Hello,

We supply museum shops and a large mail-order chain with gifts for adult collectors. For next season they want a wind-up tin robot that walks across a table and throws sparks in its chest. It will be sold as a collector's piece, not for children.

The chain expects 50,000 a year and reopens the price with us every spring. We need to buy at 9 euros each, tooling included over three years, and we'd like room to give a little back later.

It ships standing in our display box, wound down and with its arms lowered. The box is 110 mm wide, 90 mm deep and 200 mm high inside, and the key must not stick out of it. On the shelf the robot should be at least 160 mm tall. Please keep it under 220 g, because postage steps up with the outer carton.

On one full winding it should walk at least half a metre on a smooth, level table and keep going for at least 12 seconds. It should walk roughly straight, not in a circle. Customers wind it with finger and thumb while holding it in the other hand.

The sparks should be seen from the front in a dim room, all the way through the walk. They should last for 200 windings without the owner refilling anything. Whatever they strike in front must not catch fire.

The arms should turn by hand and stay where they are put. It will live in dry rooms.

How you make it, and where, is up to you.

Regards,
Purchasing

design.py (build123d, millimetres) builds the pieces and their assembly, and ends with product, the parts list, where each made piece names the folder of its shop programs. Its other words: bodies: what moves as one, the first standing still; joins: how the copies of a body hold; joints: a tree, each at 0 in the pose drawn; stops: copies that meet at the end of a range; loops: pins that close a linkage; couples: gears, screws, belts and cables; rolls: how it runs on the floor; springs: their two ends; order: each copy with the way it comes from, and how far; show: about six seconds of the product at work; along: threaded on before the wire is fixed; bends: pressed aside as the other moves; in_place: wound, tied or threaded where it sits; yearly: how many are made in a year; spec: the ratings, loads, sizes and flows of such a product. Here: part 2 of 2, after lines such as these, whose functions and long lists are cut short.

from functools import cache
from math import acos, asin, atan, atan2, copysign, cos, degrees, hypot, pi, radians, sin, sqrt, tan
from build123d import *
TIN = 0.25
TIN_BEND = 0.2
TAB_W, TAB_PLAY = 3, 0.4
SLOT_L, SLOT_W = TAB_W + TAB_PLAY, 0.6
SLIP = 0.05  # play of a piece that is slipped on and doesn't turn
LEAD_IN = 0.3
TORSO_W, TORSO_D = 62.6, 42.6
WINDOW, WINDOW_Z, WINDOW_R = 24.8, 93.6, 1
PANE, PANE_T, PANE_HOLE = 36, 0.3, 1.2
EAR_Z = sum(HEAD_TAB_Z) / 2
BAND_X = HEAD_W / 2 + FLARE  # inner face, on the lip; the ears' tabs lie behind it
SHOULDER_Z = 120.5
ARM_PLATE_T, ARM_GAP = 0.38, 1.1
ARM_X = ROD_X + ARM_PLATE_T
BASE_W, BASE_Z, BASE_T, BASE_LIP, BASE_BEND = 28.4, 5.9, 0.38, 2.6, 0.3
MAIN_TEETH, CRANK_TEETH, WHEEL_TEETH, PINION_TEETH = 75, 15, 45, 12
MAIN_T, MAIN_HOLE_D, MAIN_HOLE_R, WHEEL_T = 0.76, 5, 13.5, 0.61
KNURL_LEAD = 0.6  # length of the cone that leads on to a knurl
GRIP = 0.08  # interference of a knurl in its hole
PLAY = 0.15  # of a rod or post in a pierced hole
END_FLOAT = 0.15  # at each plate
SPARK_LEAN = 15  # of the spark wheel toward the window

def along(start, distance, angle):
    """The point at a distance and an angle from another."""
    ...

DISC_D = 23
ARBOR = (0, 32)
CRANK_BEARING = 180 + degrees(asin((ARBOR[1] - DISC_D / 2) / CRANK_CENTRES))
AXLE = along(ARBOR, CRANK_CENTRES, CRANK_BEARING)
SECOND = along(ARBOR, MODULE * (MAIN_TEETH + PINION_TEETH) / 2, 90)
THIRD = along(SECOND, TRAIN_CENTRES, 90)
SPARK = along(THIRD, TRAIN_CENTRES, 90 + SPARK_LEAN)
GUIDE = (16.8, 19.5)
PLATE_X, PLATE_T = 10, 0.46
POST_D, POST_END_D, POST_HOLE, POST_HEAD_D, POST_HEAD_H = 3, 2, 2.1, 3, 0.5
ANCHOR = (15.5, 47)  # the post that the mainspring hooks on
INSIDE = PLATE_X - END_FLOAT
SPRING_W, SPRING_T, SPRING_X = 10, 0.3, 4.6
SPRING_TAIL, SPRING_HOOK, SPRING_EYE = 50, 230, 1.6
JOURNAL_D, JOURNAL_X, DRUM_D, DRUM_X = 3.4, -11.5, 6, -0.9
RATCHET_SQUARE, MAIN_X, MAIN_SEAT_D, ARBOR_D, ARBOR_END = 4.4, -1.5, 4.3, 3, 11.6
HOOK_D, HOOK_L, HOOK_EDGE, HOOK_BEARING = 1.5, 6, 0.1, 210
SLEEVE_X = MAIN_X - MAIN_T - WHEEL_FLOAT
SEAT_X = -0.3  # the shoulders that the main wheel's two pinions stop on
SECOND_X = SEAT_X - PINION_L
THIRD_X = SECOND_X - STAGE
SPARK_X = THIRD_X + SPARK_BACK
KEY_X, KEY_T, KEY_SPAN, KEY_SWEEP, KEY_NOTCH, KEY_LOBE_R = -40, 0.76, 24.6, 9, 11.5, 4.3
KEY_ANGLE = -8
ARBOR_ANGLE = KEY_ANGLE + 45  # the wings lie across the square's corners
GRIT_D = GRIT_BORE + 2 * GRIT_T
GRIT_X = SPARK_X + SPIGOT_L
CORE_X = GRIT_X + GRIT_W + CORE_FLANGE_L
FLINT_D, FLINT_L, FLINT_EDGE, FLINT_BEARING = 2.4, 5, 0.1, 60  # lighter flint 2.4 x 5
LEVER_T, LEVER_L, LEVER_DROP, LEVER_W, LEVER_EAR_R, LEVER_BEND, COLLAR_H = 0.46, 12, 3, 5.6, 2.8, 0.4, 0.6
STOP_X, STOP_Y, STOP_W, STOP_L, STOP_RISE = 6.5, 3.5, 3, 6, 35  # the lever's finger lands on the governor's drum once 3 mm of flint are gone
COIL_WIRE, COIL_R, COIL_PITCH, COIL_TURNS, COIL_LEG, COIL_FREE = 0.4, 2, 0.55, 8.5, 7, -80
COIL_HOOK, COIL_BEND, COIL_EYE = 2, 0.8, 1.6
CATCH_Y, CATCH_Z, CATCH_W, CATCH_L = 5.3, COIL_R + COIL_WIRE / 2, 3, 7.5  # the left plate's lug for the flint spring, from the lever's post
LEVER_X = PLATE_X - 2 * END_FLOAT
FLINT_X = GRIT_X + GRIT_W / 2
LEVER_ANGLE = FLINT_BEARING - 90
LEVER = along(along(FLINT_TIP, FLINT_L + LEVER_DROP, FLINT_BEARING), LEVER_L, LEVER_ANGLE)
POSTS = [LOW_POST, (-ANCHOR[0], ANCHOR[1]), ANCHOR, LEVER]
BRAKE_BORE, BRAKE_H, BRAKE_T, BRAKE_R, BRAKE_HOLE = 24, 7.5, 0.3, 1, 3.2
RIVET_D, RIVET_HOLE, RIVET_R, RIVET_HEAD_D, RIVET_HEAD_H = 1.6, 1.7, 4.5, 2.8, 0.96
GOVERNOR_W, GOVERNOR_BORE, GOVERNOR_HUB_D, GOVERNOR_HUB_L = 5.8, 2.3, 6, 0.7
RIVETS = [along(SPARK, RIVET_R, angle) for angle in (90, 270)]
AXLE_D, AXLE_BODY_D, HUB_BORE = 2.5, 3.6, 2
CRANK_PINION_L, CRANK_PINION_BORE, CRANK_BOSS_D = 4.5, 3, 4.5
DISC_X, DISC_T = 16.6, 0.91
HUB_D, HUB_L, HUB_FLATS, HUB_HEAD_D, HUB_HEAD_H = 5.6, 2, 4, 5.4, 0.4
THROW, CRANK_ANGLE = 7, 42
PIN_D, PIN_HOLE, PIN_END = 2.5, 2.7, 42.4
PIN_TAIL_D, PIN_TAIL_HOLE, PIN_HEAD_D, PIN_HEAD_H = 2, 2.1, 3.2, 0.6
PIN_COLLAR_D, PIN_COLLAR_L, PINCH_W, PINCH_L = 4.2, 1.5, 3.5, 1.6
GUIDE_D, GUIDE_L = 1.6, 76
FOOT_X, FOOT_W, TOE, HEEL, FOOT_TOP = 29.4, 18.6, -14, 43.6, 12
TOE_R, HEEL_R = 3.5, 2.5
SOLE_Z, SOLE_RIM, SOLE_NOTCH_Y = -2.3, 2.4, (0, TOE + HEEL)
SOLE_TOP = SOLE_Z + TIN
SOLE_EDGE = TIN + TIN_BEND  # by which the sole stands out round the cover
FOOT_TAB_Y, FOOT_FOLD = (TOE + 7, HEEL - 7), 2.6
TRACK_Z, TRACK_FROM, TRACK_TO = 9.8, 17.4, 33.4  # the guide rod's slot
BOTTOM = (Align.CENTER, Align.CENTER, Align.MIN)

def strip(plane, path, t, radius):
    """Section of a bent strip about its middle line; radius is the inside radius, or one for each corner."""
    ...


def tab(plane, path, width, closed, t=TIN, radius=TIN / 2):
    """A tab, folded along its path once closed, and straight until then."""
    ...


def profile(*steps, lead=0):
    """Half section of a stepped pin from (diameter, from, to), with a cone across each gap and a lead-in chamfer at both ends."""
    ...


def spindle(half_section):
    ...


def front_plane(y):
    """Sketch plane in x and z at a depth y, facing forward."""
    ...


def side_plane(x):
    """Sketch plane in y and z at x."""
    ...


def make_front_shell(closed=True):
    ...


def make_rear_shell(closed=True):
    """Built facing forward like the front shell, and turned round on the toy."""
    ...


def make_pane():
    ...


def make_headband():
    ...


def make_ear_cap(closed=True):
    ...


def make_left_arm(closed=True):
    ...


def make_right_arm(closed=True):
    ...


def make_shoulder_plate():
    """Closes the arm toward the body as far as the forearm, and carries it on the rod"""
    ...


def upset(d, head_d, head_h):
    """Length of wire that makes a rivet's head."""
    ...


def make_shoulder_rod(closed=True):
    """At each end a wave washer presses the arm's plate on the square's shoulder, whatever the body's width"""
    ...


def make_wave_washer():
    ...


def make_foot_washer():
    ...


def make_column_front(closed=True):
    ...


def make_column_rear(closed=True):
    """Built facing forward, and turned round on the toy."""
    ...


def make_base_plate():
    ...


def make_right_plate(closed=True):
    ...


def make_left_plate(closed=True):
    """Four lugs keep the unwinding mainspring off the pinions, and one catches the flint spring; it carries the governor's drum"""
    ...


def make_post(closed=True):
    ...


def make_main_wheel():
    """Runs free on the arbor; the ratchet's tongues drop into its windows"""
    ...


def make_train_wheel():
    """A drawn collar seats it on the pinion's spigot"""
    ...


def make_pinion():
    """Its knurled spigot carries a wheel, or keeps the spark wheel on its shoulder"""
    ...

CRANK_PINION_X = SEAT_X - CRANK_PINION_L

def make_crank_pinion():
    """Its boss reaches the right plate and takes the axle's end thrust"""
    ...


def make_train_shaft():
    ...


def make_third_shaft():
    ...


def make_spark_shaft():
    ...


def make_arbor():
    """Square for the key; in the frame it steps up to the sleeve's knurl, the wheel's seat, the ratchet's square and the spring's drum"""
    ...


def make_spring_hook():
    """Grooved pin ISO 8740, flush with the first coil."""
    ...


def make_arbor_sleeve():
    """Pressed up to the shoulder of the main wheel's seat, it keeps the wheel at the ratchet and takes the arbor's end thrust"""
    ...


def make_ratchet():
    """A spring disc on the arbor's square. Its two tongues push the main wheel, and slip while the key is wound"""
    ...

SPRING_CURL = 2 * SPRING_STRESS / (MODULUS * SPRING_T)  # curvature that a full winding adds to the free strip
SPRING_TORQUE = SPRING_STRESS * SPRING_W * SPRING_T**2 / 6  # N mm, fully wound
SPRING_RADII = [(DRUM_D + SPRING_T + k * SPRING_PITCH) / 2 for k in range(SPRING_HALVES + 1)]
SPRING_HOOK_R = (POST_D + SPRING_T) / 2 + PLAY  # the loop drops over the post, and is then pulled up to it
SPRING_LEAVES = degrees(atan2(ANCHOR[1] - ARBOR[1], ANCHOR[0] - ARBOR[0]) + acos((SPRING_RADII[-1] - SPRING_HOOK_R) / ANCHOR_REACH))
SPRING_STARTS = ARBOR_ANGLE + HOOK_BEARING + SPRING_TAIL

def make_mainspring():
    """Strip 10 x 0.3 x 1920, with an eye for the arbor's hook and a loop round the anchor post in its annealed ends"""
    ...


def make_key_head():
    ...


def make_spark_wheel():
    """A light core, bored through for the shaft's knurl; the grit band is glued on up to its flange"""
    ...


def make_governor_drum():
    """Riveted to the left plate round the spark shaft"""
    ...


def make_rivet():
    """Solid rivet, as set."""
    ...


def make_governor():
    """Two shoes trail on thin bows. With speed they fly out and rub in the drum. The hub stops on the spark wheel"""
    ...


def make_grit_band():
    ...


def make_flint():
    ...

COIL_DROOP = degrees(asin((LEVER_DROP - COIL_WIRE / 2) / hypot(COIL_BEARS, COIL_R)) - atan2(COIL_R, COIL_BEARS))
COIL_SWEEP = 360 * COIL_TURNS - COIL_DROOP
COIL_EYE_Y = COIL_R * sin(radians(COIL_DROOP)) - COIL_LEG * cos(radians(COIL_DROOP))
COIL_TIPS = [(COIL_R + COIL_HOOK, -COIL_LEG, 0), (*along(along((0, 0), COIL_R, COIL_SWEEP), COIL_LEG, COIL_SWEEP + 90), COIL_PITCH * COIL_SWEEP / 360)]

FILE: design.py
def make_flint_lever():
    """Hangs by two ears on a post; the flint is crimped in its collar, and a finger keeps this off the grit"""
    x, z = LEVER_X - LEVER_T / 2, -LEVER_DROP - LEVER_T / 2
    with BuildPart() as lever:
        extrude(strip(Plane.XZ, [(-x, 0), (-x, z), (x, z), (x, 0)], LEVER_T, LEVER_BEND), amount=LEVER_EAR_R, both=True)
        with BuildSketch(side_plane(-LEVER_X), side_plane(LEVER_X - LEVER_T)):
            Circle(LEVER_EAR_R)
            Rectangle(2 * LEVER_EAR_R, LEVER_EAR_R, align=(Align.CENTER, Align.MAX), mode=Mode.SUBTRACT)
        extrude(amount=LEVER_T)
        Cylinder((POST_D + PLAY) / 2, 2 * PLATE_X, rotation=(0, 90, 0), mode=Mode.SUBTRACT)
        with BuildSketch(Plane.XY.offset(-LEVER_DROP)):
            with Locations((FLINT_X, -LEVER_L)):
                Circle(LEVER_W / 2)
                Rectangle(LEVER_W, LEVER_L, align=(Align.CENTER, Align.MIN))
            with Locations((FLINT_X, COIL_EYE_Y)):
                Circle(COIL_EYE / 2, mode=Mode.SUBTRACT)
        extrude(amount=-LEVER_T)
        with Locations((FLINT_X, -LEVER_L, -LEVER_DROP - LEVER_T - COLLAR_H)):
            Cylinder((FLINT_D + LEVER_T) / 2, COLLAR_H, align=BOTTOM)
            Cylinder(FLINT_D / 2, FLINT_L, mode=Mode.SUBTRACT)
        finger = [(0, z), (-STOP_Y, z), along((-STOP_Y, z), STOP_L, 180 - STOP_RISE)]
        add(tab(side_plane(STOP_X), finger, STOP_W, True, LEVER_T, LEVER_BEND))
    return lever.part


def make_flint_spring():
    """Hooks into the lever and bears under the left plate's catch, and so presses the flint on the grit"""
    with BuildPart() as spring:
        with BuildLine():
            Helix(COIL_PITCH, COIL_PITCH * COIL_SWEEP / 360, COIL_R)
        with BuildSketch(Plane.XZ):
            with Locations((COIL_R, 0)):
                Circle(COIL_WIRE / 2)
        sweep(is_frenet=True)
        lower, upper = spring.faces().filter_by(GeomType.PLANE).sort_by(Axis.Z)
        extrude(upper, amount=COIL_LEG)
        with BuildLine():
            FilletPolyline((COIL_R, 0), (COIL_R, -COIL_LEG), COIL_TIPS[0][:2], radius=COIL_BEND)
        sweep(lower)
    return spring.part


AXLE_END, HUB_X = DISC_X + DISC_T + HUB_HEAD_H, DISC_X - HUB_L
AXLE_PROFILE = profile(
    (HUB_BORE + GRIP, -AXLE_END, -HUB_X),
    (AXLE_D, -HUB_X, CRANK_PINION_X - KNURL_LEAD),
    (CRANK_PINION_BORE + GRIP, CRANK_PINION_X, SEAT_X),
    (AXLE_BODY_D, SEAT_X, INSIDE),
    (AXLE_D, INSIDE, HUB_X),
    (HUB_BORE + GRIP, HUB_X, AXLE_END),
    lead=LEAD_IN,
)


def make_crank_axle():
    """Steps down toward both ends, so that the pinion and each hub meet only their own knurl and stop on a shoulder."""
    return spindle(AXLE_PROFILE)


# The hub's hexagon stands this far out of the disc until it is spun over
HUB_TAIL = HUB_HEAD_H * (HUB_HEAD_D**2 - HUB_BORE**2) / (HUB_FLATS**2 * 2 * sqrt(3) / pi - HUB_BORE**2)


def make_disc_hub(closed=True):
    with BuildPart() as hub:
        with Locations((0, 0, -HUB_L)):
            Cylinder(HUB_D / 2, HUB_L, align=BOTTOM)
        with BuildSketch():
            RegularPolygon(HUB_FLATS / 2, 6, major_radius=False)
        extrude(amount=DISC_T if closed else DISC_T + HUB_TAIL)
        if closed:
            with Locations((0, 0, DISC_T)):
                Cylinder(HUB_HEAD_D / 2, HUB_HEAD_H, align=BOTTOM)
        Hole(HUB_BORE / 2)
    return hub.part


def make_crank_disc():
    with BuildPart() as disc:
        with BuildSketch():
            Circle(DISC_D / 2)
            RegularPolygon((HUB_FLATS + SLIP) / 2, 6, major_radius=False, mode=Mode.SUBTRACT)
            with Locations((THROW, 0)):
                Circle(PIN_TAIL_HOLE / 2, mode=Mode.SUBTRACT)
        extrude(amount=DISC_T)
    return disc.part


PIN_L = PIN_END - DISC_X - DISC_T
PINCH_AT = FOOT_X + FOOT_W / 2 + SOLE_EDGE + END_FLOAT - DISC_X - DISC_T


def make_crank_pin(closed=True):
    """Riveted in the disc behind a collar; its end is pinched flat outside the foot."""
    with BuildPart() as pin:
        Cylinder(PIN_D / 2, PIN_L, align=BOTTOM)
        Cylinder(PIN_COLLAR_D / 2, PIN_COLLAR_L, align=BOTTOM)
        with BuildSketch():
            Circle(PIN_TAIL_D / 2)
        extrude(amount=-DISC_T)
        with BuildSketch(Plane.XY.offset(-DISC_T)):
            Circle((PIN_HEAD_D if closed else PIN_TAIL_D) / 2)
        extrude(amount=-(PIN_HEAD_H if closed else upset(PIN_TAIL_D, PIN_HEAD_D, PIN_HEAD_H)))
        if closed:
            with Locations((0, 0, PINCH_AT)):
                Cylinder(PIN_D, PINCH_L, align=BOTTOM, mode=Mode.SUBTRACT)
            with BuildSketch(Plane.XY.offset(PINCH_AT)):
                Ellipse(PINCH_W / 2, PIN_D**2 / PINCH_W / 2)
            extrude(amount=PINCH_L)
    return pin.part


def make_guide_rod():
    with BuildPart() as rod:
        Cylinder(GUIDE_D / 2, GUIDE_L)
        chamfer(rod.edges().filter_by(GeomType.CIRCLE), LEAD_IN)
    return rod.part


def foot_tab_path(side):
    x, z = side * (FOOT_W - TIN) / 2, SOLE_Z - TIN / 2
    return [(x, SOLE_TOP), (x, z), (x - side * FOOT_FOLD, z)]


def foot_wall(slotted):
    """A side wall up to its bend, with the crank pin's bearing; the inner one has the slot for the guide rod."""
    with BuildSketch() as wall:
        with Locations((TOE, SOLE_TOP)):
            Rectangle(HEEL - TOE, FOOT_TOP - SOLE_TOP, align=(Align.MIN, Align.MIN))
        for end, radius in ((0, TOE_R), (-1, HEEL_R)):
            fillet(wall.vertices().group_by(Axis.Y)[-1].sort_by(Axis.X)[end], radius)
        with Locations((TOE, FOOT_TOP - SOLE_EDGE)):
            Rectangle(HEEL - TOE, 1, align=(Align.MIN, Align.MIN), mode=Mode.SUBTRACT)
        Circle(PIN_HOLE / 2, mode=Mode.SUBTRACT)
        if slotted:
            with Locations(((TRACK_FROM + TRACK_TO) / 2, TRACK_Z)):
                SlotCenterToCenter(TRACK_TO - TRACK_FROM, GUIDE_D + PLAY, mode=Mode.SUBTRACT)
    return wall.sketch


def foot_cover(inner, closed):
    """A folded box, open below."""
    top, flat = FOOT_TOP - TIN / 2, FOOT_W / 2 - SOLE_EDGE
    lengthwise = [(TOE + TIN / 2, SOLE_TOP), (TOE + TIN / 2, top), (HEEL - TIN / 2, top), (HEEL - TIN / 2, SOLE_TOP)]
    x, fold_z = (FOOT_W - TIN) / 2, FOOT_TOP - SOLE_EDGE
    with BuildPart() as cover:
        extrude(strip(Plane.YZ, lengthwise, TIN, [TOE_R - TIN, HEEL_R - TIN]), amount=flat, both=True)
        crosswise = [(-x, fold_z - TIN), (-x, top), (x, top), (x, fold_z - TIN)]
        extrude(strip(front_plane(TOE + TOE_R), crosswise, TIN, TIN_BEND), amount=HEEL - HEEL_R - TOE - TOE_R, dir=(0, 1, 0))
        for side in (-1, 1):
            with BuildSketch(side_plane(side * FOOT_W / 2)):
                add(foot_wall(side == inner))
            extrude(amount=-side * TIN)
            for y in FOOT_TAB_Y:
                add(tab(front_plane(y), foot_tab_path(side), TAB_W, closed))
    return cover.part


def make_left_foot(closed=True):
    return foot_cover(-1, closed)


def make_right_foot(closed=True):
    with BuildPart() as foot:
        add(mirror(make_left_foot(closed), Plane.YZ, mode=Mode.PRIVATE))
    return foot.part


def make_sole():
    """A shallow tray; its rim is notched for the crank pin near both ends, so that it fits either way round, and slotted along the bend for the cover's tabs."""
    out, z, rim = SOLE_EDGE - TIN / 2, SOLE_Z + TIN / 2, SOLE_Z + SOLE_RIM
    x = FOOT_W / 2 + out
    with BuildPart() as sole:
        extrude(strip(Plane.YZ, [(TOE - out, rim), (TOE - out, z), (HEEL + out, z), (HEEL + out, rim)], TIN, TIN_BEND), amount=FOOT_W / 2, both=True)
        extrude(strip(front_plane(TOE), [(-x, rim), (-x, z), (x, z), (x, rim)], TIN, TIN_BEND), amount=HEEL - TOE, dir=(0, 1, 0))
        with Locations(*[(0, y) for y in SOLE_NOTCH_Y]):
            Cylinder(PIN_HOLE / 2, 2 * FOOT_W, rotation=(0, 90, 0), mode=Mode.SUBTRACT)
        with BuildSketch(Plane.XY.offset(SOLE_Z)):
            with Locations(*[(side * (FOOT_W / 2 + SOLE_EDGE), y) for side in (-1, 1) for y in FOOT_TAB_Y]):
                Rectangle(2 * SOLE_EDGE + TIN + SLOT_W, SLOT_L)
        extrude(amount=SOLE_EDGE, mode=Mode.SUBTRACT)
    return sole.part


def on_axis(x, place, turn=0, side=1):
    """Place for a piece whose z runs across the toy, toward one side."""
    return Pos(x, *place) * Rot(turn, 0, 0) * Location(Plane.YZ) * Rot(0 if side > 0 else 180, 0, 0)


def meshed(wheel_turn, wheel_teeth, teeth, bearing):
    """Turn of a pinion that meshes with a wheel, seen from this at a bearing."""
    return bearing + 180 + (180 + (bearing - wheel_turn) * wheel_teeth) / teeth


def crank_turn(side):
    return CRANK_ANGLE + 90 + 90 * side


def crank_pin(side):
    return along(AXLE, THROW, crank_turn(side))


def foot_tilt(side):
    """The foot turns on its pin until its slot lies on the guide rod."""
    y, z = GUIDE[0] - crank_pin(side)[0], GUIDE[1] - crank_pin(side)[1]
    return degrees(atan2(z, y) - asin(TRACK_Z / hypot(y, z)))


def foot_place(side):
    return Pos(side * FOOT_X, *crank_pin(side)) * Rot(foot_tilt(side), 0, 0)


LEVER_PLACE = Pos(0, *LEVER) * Rot(LEVER_ANGLE, 0, 0)
COIL_PLACE = on_axis(FLINT_X, LEVER, LEVER_ANGLE + COIL_DROOP - 90)
RIGHT, LEFT = -1, 1
SIDES = (RIGHT, LEFT)

if __name__ == "__main__":
    ear, plate, wave, post = make_ear_cap(), make_shoulder_plate(), make_wave_washer(), make_post()
    leaves, wheel, rivet = make_pinion(), make_train_wheel(), make_rivet()
    hub, disc, pin, spacer, sole = make_disc_hub(), make_crank_disc(), make_crank_pin(), make_foot_washer(), make_sole()
    assembly = Compound(children=[
        Location() * make_front_shell(),  # Front shell-1
        Rot(0, 0, 180) * make_rear_shell(),  # Rear shell-1
        Pos(0, TIN + PANE_T - TORSO_D / 2, WINDOW_Z) * Rot(90, 0, 0) * make_pane(),  # Pane-1
        Location() * make_headband(),  # Headband-1
        *[on_axis(side * (BAND_X + TIN), (0, EAR_Z), 0, side) * ear for side in SIDES],  # Ear cap
        Pos(-ARM_X, 0, SHOULDER_Z) * make_right_arm(),  # Right arm-1
        Pos(ARM_X, 0, SHOULDER_Z) * make_left_arm(),  # Left arm-1
        *[on_axis(side * (ARM_X - ARM_PLATE_T / 2) - ARM_PLATE_T / 2, (0, SHOULDER_Z)) * plate for side in SIDES],  # Shoulder plate
        *[on_axis(side * ARM_X, (0, SHOULDER_Z), 0, side) * wave for side in SIDES],  # Wave washer
        on_axis(0, (0, SHOULDER_Z)) * make_shoulder_rod(),  # Shoulder rod-1
        Location() * make_column_front(),  # Column front-1
        Rot(0, 0, 180) * make_column_rear(),  # Column rear-1
        Pos(0, 0, BASE_Z) * make_base_plate(),  # Base plate-1
        Location() * make_right_plate(),  # Right plate-1
        Location() * make_left_plate(),  # Left plate-1
        *[on_axis(0, place) * post for place in POSTS],  # Post
        on_axis(0, ARBOR, ARBOR_ANGLE) * make_arbor(),  # Arbor-1
        Pos(SPRING_X, *along(ARBOR, DRUM_D / 2 + SPRING_T - HOOK_L, ARBOR_ANGLE + HOOK_BEARING)) * Rot(ARBOR_ANGLE + HOOK_BEARING - 90, 0, 0) * make_spring_hook(),  # Spring hook-1
        on_axis(SPRING_X, ARBOR) * make_mainspring(),  # Mainspring-1
        on_axis(DRUM_X, ARBOR, ARBOR_ANGLE, RIGHT) * make_ratchet(),  # Ratchet-1
        on_axis(MAIN_X - MAIN_T, ARBOR, ARBOR_ANGLE) * make_main_wheel(),  # Main wheel-1
        on_axis(SLEEVE_X, ARBOR, 0, RIGHT) * make_arbor_sleeve(),  # Arbor sleeve-1
        Pos(KEY_X, *ARBOR) * Rot(KEY_ANGLE, 0, 0) * Rot(0, 0, 180) * make_key_head(),  # Key head-1
        on_axis(0, SECOND) * make_train_shaft(),  # Train shaft-1
        on_axis(0, THIRD) * make_third_shaft(),  # Third shaft-1
        on_axis(0, SPARK) * make_spark_shaft(),  # Spark shaft-1
        on_axis(SECOND_X, SECOND, meshed(ARBOR_ANGLE, MAIN_TEETH, PINION_TEETH, 90), RIGHT) * leaves,  # Pinion-1
        on_axis(THIRD_X, THIRD, meshed(0, WHEEL_TEETH, PINION_TEETH, 90), RIGHT) * leaves,  # Pinion-2
        on_axis(SPARK_X, SPARK, meshed(0, WHEEL_TEETH, PINION_TEETH, 90 + SPARK_LEAN)) * leaves,  # Pinion-3
        on_axis(SECOND_X, SECOND, 0, RIGHT) * wheel,  # Train wheel-1
        on_axis(THIRD_X, THIRD, 0, RIGHT) * wheel,  # Train wheel-2
        on_axis(GRIT_X, SPARK) * make_spark_wheel(),  # Spark wheel-1
        on_axis(GRIT_X, SPARK) * make_grit_band(),  # Grit band-1
        on_axis(CORE_X + GOVERNOR_HUB_L, SPARK) * make_governor(),  # Governor-1
        on_axis(PLATE_X, SPARK, 0, RIGHT) * make_governor_drum(),  # Governor drum-1
        *[on_axis(PLATE_X + PLATE_T, place) * rivet for place in RIVETS],  # Rivet
        LEVER_PLACE * make_flint_lever(),  # Flint lever-1
        LEVER_PLACE * Pos(FLINT_X, -LEVER_L, -LEVER_DROP - FLINT_L) * make_flint(),  # Flint-1
        COIL_PLACE * make_flint_spring(),  # Flint spring-1
        on_axis(0, AXLE) * make_crank_axle(),  # Crank axle-1
        on_axis(CRANK_PINION_X, AXLE, meshed(ARBOR_ANGLE, MAIN_TEETH, CRANK_TEETH, CRANK_BEARING), RIGHT) * make_crank_pinion(),  # Crank pinion-1
        *[on_axis(side * DISC_X, AXLE, crank_turn(side), side) * hub for side in SIDES],  # Disc hub
        *[on_axis(side * DISC_X, AXLE, crank_turn(side), side) * disc for side in SIDES],  # Crank disc
        *[on_axis(side * (DISC_X + DISC_T), crank_pin(side), 0, side) * pin for side in SIDES],  # Crank pin
        *[on_axis(side * (DISC_X + DISC_T + PIN_COLLAR_L), crank_pin(side), 0, side) * spacer for side in SIDES],  # Foot washer
        on_axis(0, GUIDE) * make_guide_rod(),  # Guide rod-1
        foot_place(RIGHT) * make_right_foot(),  # Right foot-1
        foot_place(LEFT) * make_left_foot(),  # Left foot-1
        *[foot_place(side) * sole for side in SIDES],  # Sole
    ])


SILVER, GREY, DARK = "#a9a8a2 paint", "#8e928f paint", "#33302e paint"
ACROSS = [1, 0, 0]


def made(name, material, finish, **more):
    return name, {"folder": name.lower().replace(" ", "_"), "material": material, "finish": finish, **more}


def hinge(name, on, moves, x, place, **more):
    return {"name": name, "type": "hinge", "on": on, "moves": moves, "at": [x, *place], "axis": ACROSS, **more}


def put(copies, way=None, travel=30):
    """A step of the assembly."""
    step = {"put": [copies] if isinstance(copies, str) else copies}
    return {**step, "from": way, "travel": travel} if way else step


FROM_LEFT, FROM_RIGHT, FROM_ABOVE, FROM_BELOW, FROM_BEHIND = [1, 0, 0], [-1, 0, 0], [0, 0, 1], [0, 0, -1], [0, 1, 0]
FORWARD = [0, -1, 0]
LEVER_UP = [0, *along((0, 0), 1, FLINT_BEARING)]
ON_LEVER, ON_CATCH = (list((COIL_PLACE * Pos(*tip)).position) for tip in COIL_TIPS)
# Lifted, the lever's finger meets the far edge of the spring's catch
FINGER_OFFSET = STOP_Y * sin(radians(STOP_RISE)) + (LEVER_DROP + LEVER_T / 2) * cos(radians(STOP_RISE)) - LEVER_T / 2
CATCH_EDGE = CATCH_Y + CATCH_W / 2
LEVER_LIFT = degrees(asin(FINGER_OFFSET / hypot(CATCH_EDGE, CATCH_Z)) + atan2(CATCH_Z, CATCH_EDGE)) - STOP_RISE

# Loads at the arbor in N mm, with a loss of a tenth in each mesh. The flint is pressed with 0.2 N while it runs
MESH, GRIT_FRICTION, FLINT_FORCE, CRANK_TORQUE = 0.9, 0.5, 0.2, 12
WALK_RATIO, SPARK_RATIO = MAIN_TEETH / CRANK_TEETH, MAIN_TEETH / PINION_TEETH * (WHEEL_TEETH / PINION_TEETH) ** 2
FLINT_TORQUE = GRIT_FRICTION * FLINT_FORCE * GRIT_D / 2
WALK_LOAD, SPARK_LOAD = CRANK_TORQUE * WALK_RATIO / MESH, FLINT_TORQUE * SPARK_RATIO / MESH**3
SPRING_TURNS, RATED_TURNS = SPRING_CURL * sum(SPRING_RADII[1:]) / 2, 4  # from solid to free, and those that carry both full loads

RATED_TORQUE = SPRING_TORQUE * (1 - RATED_TURNS / SPRING_TURNS)


def sole_down(side):
    return [0, *along((0, 0), 1, foot_tilt(side) - 90)]


product = {
    "name": "Wind-up tin walking robot with sparks",
    "yearly": 50000,
    "pieces": dict([
        made("Front shell", "steel DC01", SILVER, set=True),
        made("Rear shell", "steel DC01", SILVER, set=True),
        made("Pane", "PC V0", "translucent #6b1016 plastic"),
        made("Headband", "steel DC01", DARK, flexible=True),
        made("Ear cap", "steel DC01", "#b3282d paint", set=True),
        made("Right arm", "steel DC01", SILVER, set=True),
        made("Left arm", "steel DC01", SILVER, set=True),
        made("Shoulder plate", "steel DC01", DARK),
        ("Wave washer", {"bought": "DIN137 M2"}),
        made("Shoulder rod", "cold-heading steel C10C", "zinc steel", set=True),
        made("Column front", "steel DC01", SILVER, set=True),
        made("Column rear", "steel DC01", SILVER, set=True),
        made("Base plate", "steel DC01", "#55564f paint"),
        made("Right plate", "steel DC01", "blackened steel", set=True),
        made("Left plate", "steel DC01", "blackened steel", set=True),
        made("Post", "cold-heading steel C10C", "zinc steel", set=True),
        made("Arbor", "cold-heading steel C10C", "blackened steel"),
        ("Spring hook", {"bought": "grooved pin ISO 8740 1.5 x 6", "material": "steel", "finish": "steel", "grams": 0.08}),
        made("Mainspring", "spring steel", "blackened steel", flexible=True),
        made("Ratchet", "spring steel", "blackened steel", flexible=True),
        made("Main wheel", "steel DC01", "zinc steel"),
        made("Arbor sleeve", "brass C260", "brass"),
        made("Key head", "steel DC01", "zinc steel"),
        *[made(name, "cold-heading steel C10C", "steel") for name in ("Train shaft", "Third shaft", "Spark shaft")],
        made("Pinion", "brass C360", "brass"),
        made("Train wheel", "steel DC01", "zinc steel"),
        made("Spark wheel", "aluminium 5052-H32", "aluminium"),
        # A ring cut from a stock sanding sleeve
        ("Grit band", {"bought": "abrasive band ISO 2421, bore 10 x 4, corundum grit 80", "material": "corundum on cloth", "finish": "dark grey", "grams": 0.2}),
        made("Governor", "rubber NBR", "black rubber"),
        made("Governor drum", "steel DC01", "zinc steel"),
        ("Rivet", {"bought": f"RIVET {RIVET_D}x{PLATE_T + BRAKE_T:.2f}"}),
        made("Flint lever", "steel DC01", "zinc steel"),
        ("Flint", {"bought": "lighter flint 2.4 x 5", "material": "ferrocerium", "finish": "dark grey", "grams": 0.152}),
        made("Flint spring", "spring steel", "steel", flexible=True),
        made("Crank axle", "cold-heading steel C10C", "blackened steel"),
        made("Crank pinion", "brass C360", "brass"),
        made("Disc hub", "brass C260", "brass", set=True),
        made("Crank disc", "steel DC01", "#62635c paint"),
        made("Crank pin", "cold-heading steel C10C", "blackened steel", set=True),
        ("Foot washer", {"bought": "ISO7089 M2.5"}),
        made("Guide rod", "spring steel", "blackened steel"),
        made("Right foot", "steel DC01", GREY, set=True),
        made("Left foot", "steel DC01", GREY, set=True),
        made("Sole", "steel DC01", GREY),
    ]),
    # The guide rod and the feet's washers lie loose but captive; each is counted with the body that carries it
    "bodies": {
        "frame": ["Front shell-1"],
        "main wheel": ["Main wheel-1"],
        "key": ["Arbor-1", "Spring hook-1", "Ratchet-1", "Arbor sleeve-1", "Key head-1"],
        "crank": ["Crank axle-1", "Crank pinion-1", *[f"{piece}-{n}" for piece in ("Disc hub", "Crank disc", "Crank pin", "Foot washer") for n in (1, 2)]],
        "right foot": ["Right foot-1", "Sole-1"],
        "left foot": ["Left foot-1", "Sole-2"],
        "second": ["Train shaft-1", "Pinion-1", "Train wheel-1"],
        "third": ["Third shaft-1", "Pinion-2", "Train wheel-2"],
        "spark wheel": ["Spark shaft-1", "Pinion-3", "Spark wheel-1", "Grit band-1", "Governor-1"],
        "flint lever": ["Flint lever-1", "Flint-1"],
        "right arm": ["Right arm-1", "Shoulder plate-1"],
        "left arm": ["Left arm-1", "Shoulder plate-2"],
    },
    "joins": [
        *[["Front shell-1", other, "stake"] for other in ("Rear shell-1", "Pane-1", "Headband-1")],
        *[[f"Ear cap-{n}", "Headband-1", "stake"] for n in (1, 2)],
        ["Right arm-1", "Shoulder plate-1", "stake"],
        ["Left arm-1", "Shoulder plate-2", "stake"],
        ["Column front-1", "Front shell-1", "stake"],
        *[["Column rear-1", other, "stake"] for other in ("Rear shell-1", "Column front-1")],
        *[[piece, "Base plate-1", "stake"] for piece in ("Column front-1", "Column rear-1", "Right plate-1", "Left plate-1")],
        *[[f"Post-{n + 1}", plate, "stake"] for n in range(len(POSTS)) for plate in ("Right plate-1", "Left plate-1")],
        ["Spring hook-1", "Arbor-1", "press"],
        ["Arbor sleeve-1", "Arbor-1", "press"],
        ["Key head-1", "Arbor-1", "crimp"],
        *[[f"{shaft} shaft-1", f"Pinion-{n}", "press"] for n, shaft in enumerate(("Train", "Third", "Spark"), 1)],
        *[[f"Pinion-{n}", f"Train wheel-{n}", "press"] for n in (1, 2)],
        ["Spark shaft-1", "Spark wheel-1", "press"],
        ["Grit band-1", "Spark wheel-1", "glue"],
        ["Spark shaft-1", "Governor-1", "press"],
        ["Flint-1", "Flint lever-1", "crimp"],
        *[["Crank axle-1", piece, "press"] for piece in ("Crank pinion-1", "Disc hub-1", "Disc hub-2")],
        *[[f"{piece}-{n}", f"Crank disc-{n}", "stake"] for piece in ("Disc hub", "Crank pin") for n in (1, 2)],
        ["Right foot-1", "Sole-1", "stake"],
        ["Left foot-1", "Sole-2", "stake"],
    ],
    "joints": [
        hinge("run", "frame", "main wheel", MAIN_X, ARBOR),
        hinge("wind", "main wheel", "key", MAIN_X, ARBOR, holds_by=["Ratchet-1", "Main wheel-1"]),
        hinge("crank", "frame", "crank", 0, AXLE),
        hinge("right ankle", "crank", "right foot", -FOOT_X, crank_pin(RIGHT)),
        hinge("left ankle", "crank", "left foot", FOOT_X, crank_pin(LEFT)),
        hinge("second", "frame", "second", 0, SECOND),
        hinge("third", "frame", "third", 0, THIRD),
        hinge("spark", "frame", "spark wheel", 0, SPARK),
        # The range is that of a new flint; as it wears, the lever follows it past 0
        hinge("flint", "frame", "flint lever", 0, LEVER, range=[-LEVER_LIFT, 0]),
        hinge("right shoulder", "frame", "right arm", -ARM_X, (0, SHOULDER_Z), holds_by=["Wave washer-1", "Shoulder plate-1"]),
        hinge("left shoulder", "frame", "left arm", ARM_X, (0, SHOULDER_Z), holds_by=["Wave washer-2", "Shoulder plate-2"]),
    ],
    "stops": [
        {"joint": "flint", "at": 0, "between": ["Flint-1", "Grit band-1"]},
        {"joint": "flint", "at": -LEVER_LIFT, "between": ["Flint lever-1", "Left plate-1"]},
    ],
    "loops": [
        {"type": "slot", "between": [foot, "frame"], "at": [side * (FOOT_X - FOOT_W / 2), *GUIDE], "axis": ACROSS, "along": [0, *along((0, 0), 1, foot_tilt(side))]}
        for foot, side in (("right foot", RIGHT), ("left foot", LEFT))
    ],
    "couples": [
        {"follows": "crank", "drive": "run", "ratio": -WALK_RATIO, "between": ["Crank pinion-1", "Main wheel-1"]},
        {"follows": "second", "drive": "run", "ratio": -MAIN_TEETH / PINION_TEETH, "between": ["Pinion-1", "Main wheel-1"]},
        {"follows": "third", "drive": "second", "ratio": -WHEEL_TEETH / PINION_TEETH, "between": ["Pinion-2", "Train wheel-1"]},
        {"follows": "spark", "drive": "third", "ratio": -WHEEL_TEETH / PINION_TEETH, "between": ["Pinion-3", "Train wheel-2"]},
    ],
    "bends": [["Ratchet-1", "Main wheel-1"]],
    "springs": [
        {"copy": "Mainspring-1", "from": ["frame", [SPRING_X, *along(ANCHOR, SPRING_HOOK_R, SPRING_LEAVES - SPRING_HOOK)]], "to": ["key", [SPRING_X, *along(ARBOR, SPRING_RADII[0], SPRING_STARTS)]]},
        {"copy": "Flint spring-1", "from": ["frame", ON_CATCH], "to": ["flint lever", ON_LEVER]},
    ],
    "rolls": {"along": FORWARD, "wheels": [["crank", "Crank disc-1"], ["crank", "Crank disc-2"]], "driven_by": "crank"},
    "order": [
        # The window's lugs are raised before the pane goes over them; the blank has them flat
        {"group": "front", "steps": [put("Front shell-1"), put("Pane-1", FROM_BEHIND), put("Column front-1", FROM_BELOW)]},
        {"group": "arms", "steps": [
            put("Shoulder rod-1"),
            *[put(piece, FROM_RIGHT) for piece in ("Shoulder plate-1", "Wave washer-1", "Right arm-1")],
            *[put(piece, FROM_LEFT) for piece in ("Shoulder plate-2", "Wave washer-2", "Left arm-1")],
        ]},
        {"group": "band", "steps": [put("Headband-1"), put("Ear cap-1", FROM_RIGHT), put("Ear cap-2", FROM_LEFT)]},
        {"group": "arbor", "steps": [
            put("Arbor-1"),
            put("Spring hook-1", [0, *along((0, 0), 1, ARBOR_ANGLE + HOOK_BEARING)], 10),
            # The spring is wound on in a keeper wire, which is cut and drawn out once the frame is riveted
            {"put": ["Mainspring-1"], "in_place": "wound"},
            *[put(piece, FROM_RIGHT, 60) for piece in ("Ratchet-1", "Main wheel-1", "Arbor sleeve-1")],
        ]},
        {"group": "axle", "steps": [put("Crank axle-1"), put("Crank pinion-1", FROM_RIGHT)]},
        {"group": "second", "steps": [put("Pinion-1"), put("Train wheel-1", FROM_RIGHT), put("Train shaft-1", FROM_LEFT)]},
        {"group": "third", "steps": [put("Pinion-2"), put("Train wheel-2", FROM_RIGHT), put("Third shaft-1", FROM_LEFT)]},
        {"group": "spark", "steps": [put("Spark shaft-1"), *[put(piece, FROM_RIGHT) for piece in ("Spark wheel-1", "Grit band-1", "Pinion-3")], put("Governor-1", FROM_LEFT)]},
        {"group": "lever", "steps": [put("Flint lever-1"), put("Flint-1", LEVER_UP), put("Flint spring-1", LEVER_UP)]},
        *[{"group": f"crank {n}", "steps": [put(f"Crank disc-{n}"), put(f"Disc hub-{n}", inside), put(f"Crank pin-{n}", outside)]} for n, inside, outside in ((1, FROM_LEFT, FROM_RIGHT), (2, FROM_RIGHT, FROM_LEFT))],
        {"group": "right foot", "steps": [put("Right foot-1"), put("Sole-1", sole_down(RIGHT))]},
        {"group": "left foot", "steps": [put("Left foot-1"), put("Sole-2", sole_down(LEFT))]},
        {"group": "body", "steps": [
            put("Rear shell-1"),
            put("Column rear-1", FROM_BELOW),
            put("@arms", FORWARD, 60),
            # The shells close with all tabs straight. The torso's four are then tucked in, with the arms swung up
            put("@front", FORWARD, 35),
            # The head's four tabs are raised, and the band is sprung over them
            put("@band", FROM_ABOVE, 45),
        ]},
        # The motor is built on its left plate, in a nest whose comb holds the shafts upright until the right plate is on
        put("Left plate-1"),
        put("Governor drum-1", FROM_RIGHT),
        put(["Rivet-1", "Rivet-2"], FROM_RIGHT),
        put([f"Post-{n + 1}" for n in range(len(POSTS))], FROM_RIGHT),
        *[put(piece, FROM_RIGHT, 40) for piece in ("@arbor", "@axle", "@second", "@spark", "@third", "@lever")],
        # The flint spring goes in slack, and its leg is slipped under the catch once the posts are riveted
        put("Right plate-1", FROM_RIGHT, 50),
        put("Base plate-1", FROM_BELOW),
        put("@crank 1", FROM_RIGHT),
        put("@crank 2", FROM_LEFT),
        put("Guide rod-1", FROM_LEFT, 80),
        put("Foot washer-1", FROM_RIGHT),
        put("Foot washer-2", FROM_LEFT),
        put("@right foot", FROM_RIGHT, 40),
        put("@left foot", FROM_LEFT, 40),
        put("Key head-1", FROM_RIGHT, 20),
        # The body goes last over the tested clockwork. The flint is fitted for the toy's life
        put("@body", FROM_ABOVE, 110),
    ],
    "show": [
        {"move": {"wind": 360}, "seconds": 1.5},
        {"move": {"right shoulder": -20, "left shoulder": 20}, "seconds": 0.7},
        {"move": {"run": -216}, "seconds": 3, "steady": True},
        {"move": {"right shoulder": 0, "left shoulder": 0}, "seconds": 0.7},
    ],
    "spec": {
        "size": [None, None, 178],
        "grams": 208,
        # The mainspring, the only drive, gives 202 N mm wound solid and 15.4 less with each turn. For four turns it carries
        # the walk's peak and the flint together, and each is rated with what the other leaves then. On a level floor these four
        # turns give about 13 s and 0.6 m of waddling, in which the discs slip by over half. The governor rubs from 1200 rpm and takes
        # the surplus, so the spark wheel slows from 1850 to 1450 rpm, and the cranks from 105 to 82
        "work": [
            {"drive": "run", "by": "spring", "out": "crank", "travel": 360 * WALK_RATIO, "newtons": CRANK_TORQUE, "rated": round(RATED_TORQUE - SPARK_LOAD)},
            {"drive": "run", "by": "spring", "out": "spark", "travel": round(360 * SPARK_RATIO), "newtons": round(FLINT_TORQUE, 2), "rated": round(RATED_TORQUE - WALK_LOAD)},
        ],
    },
}
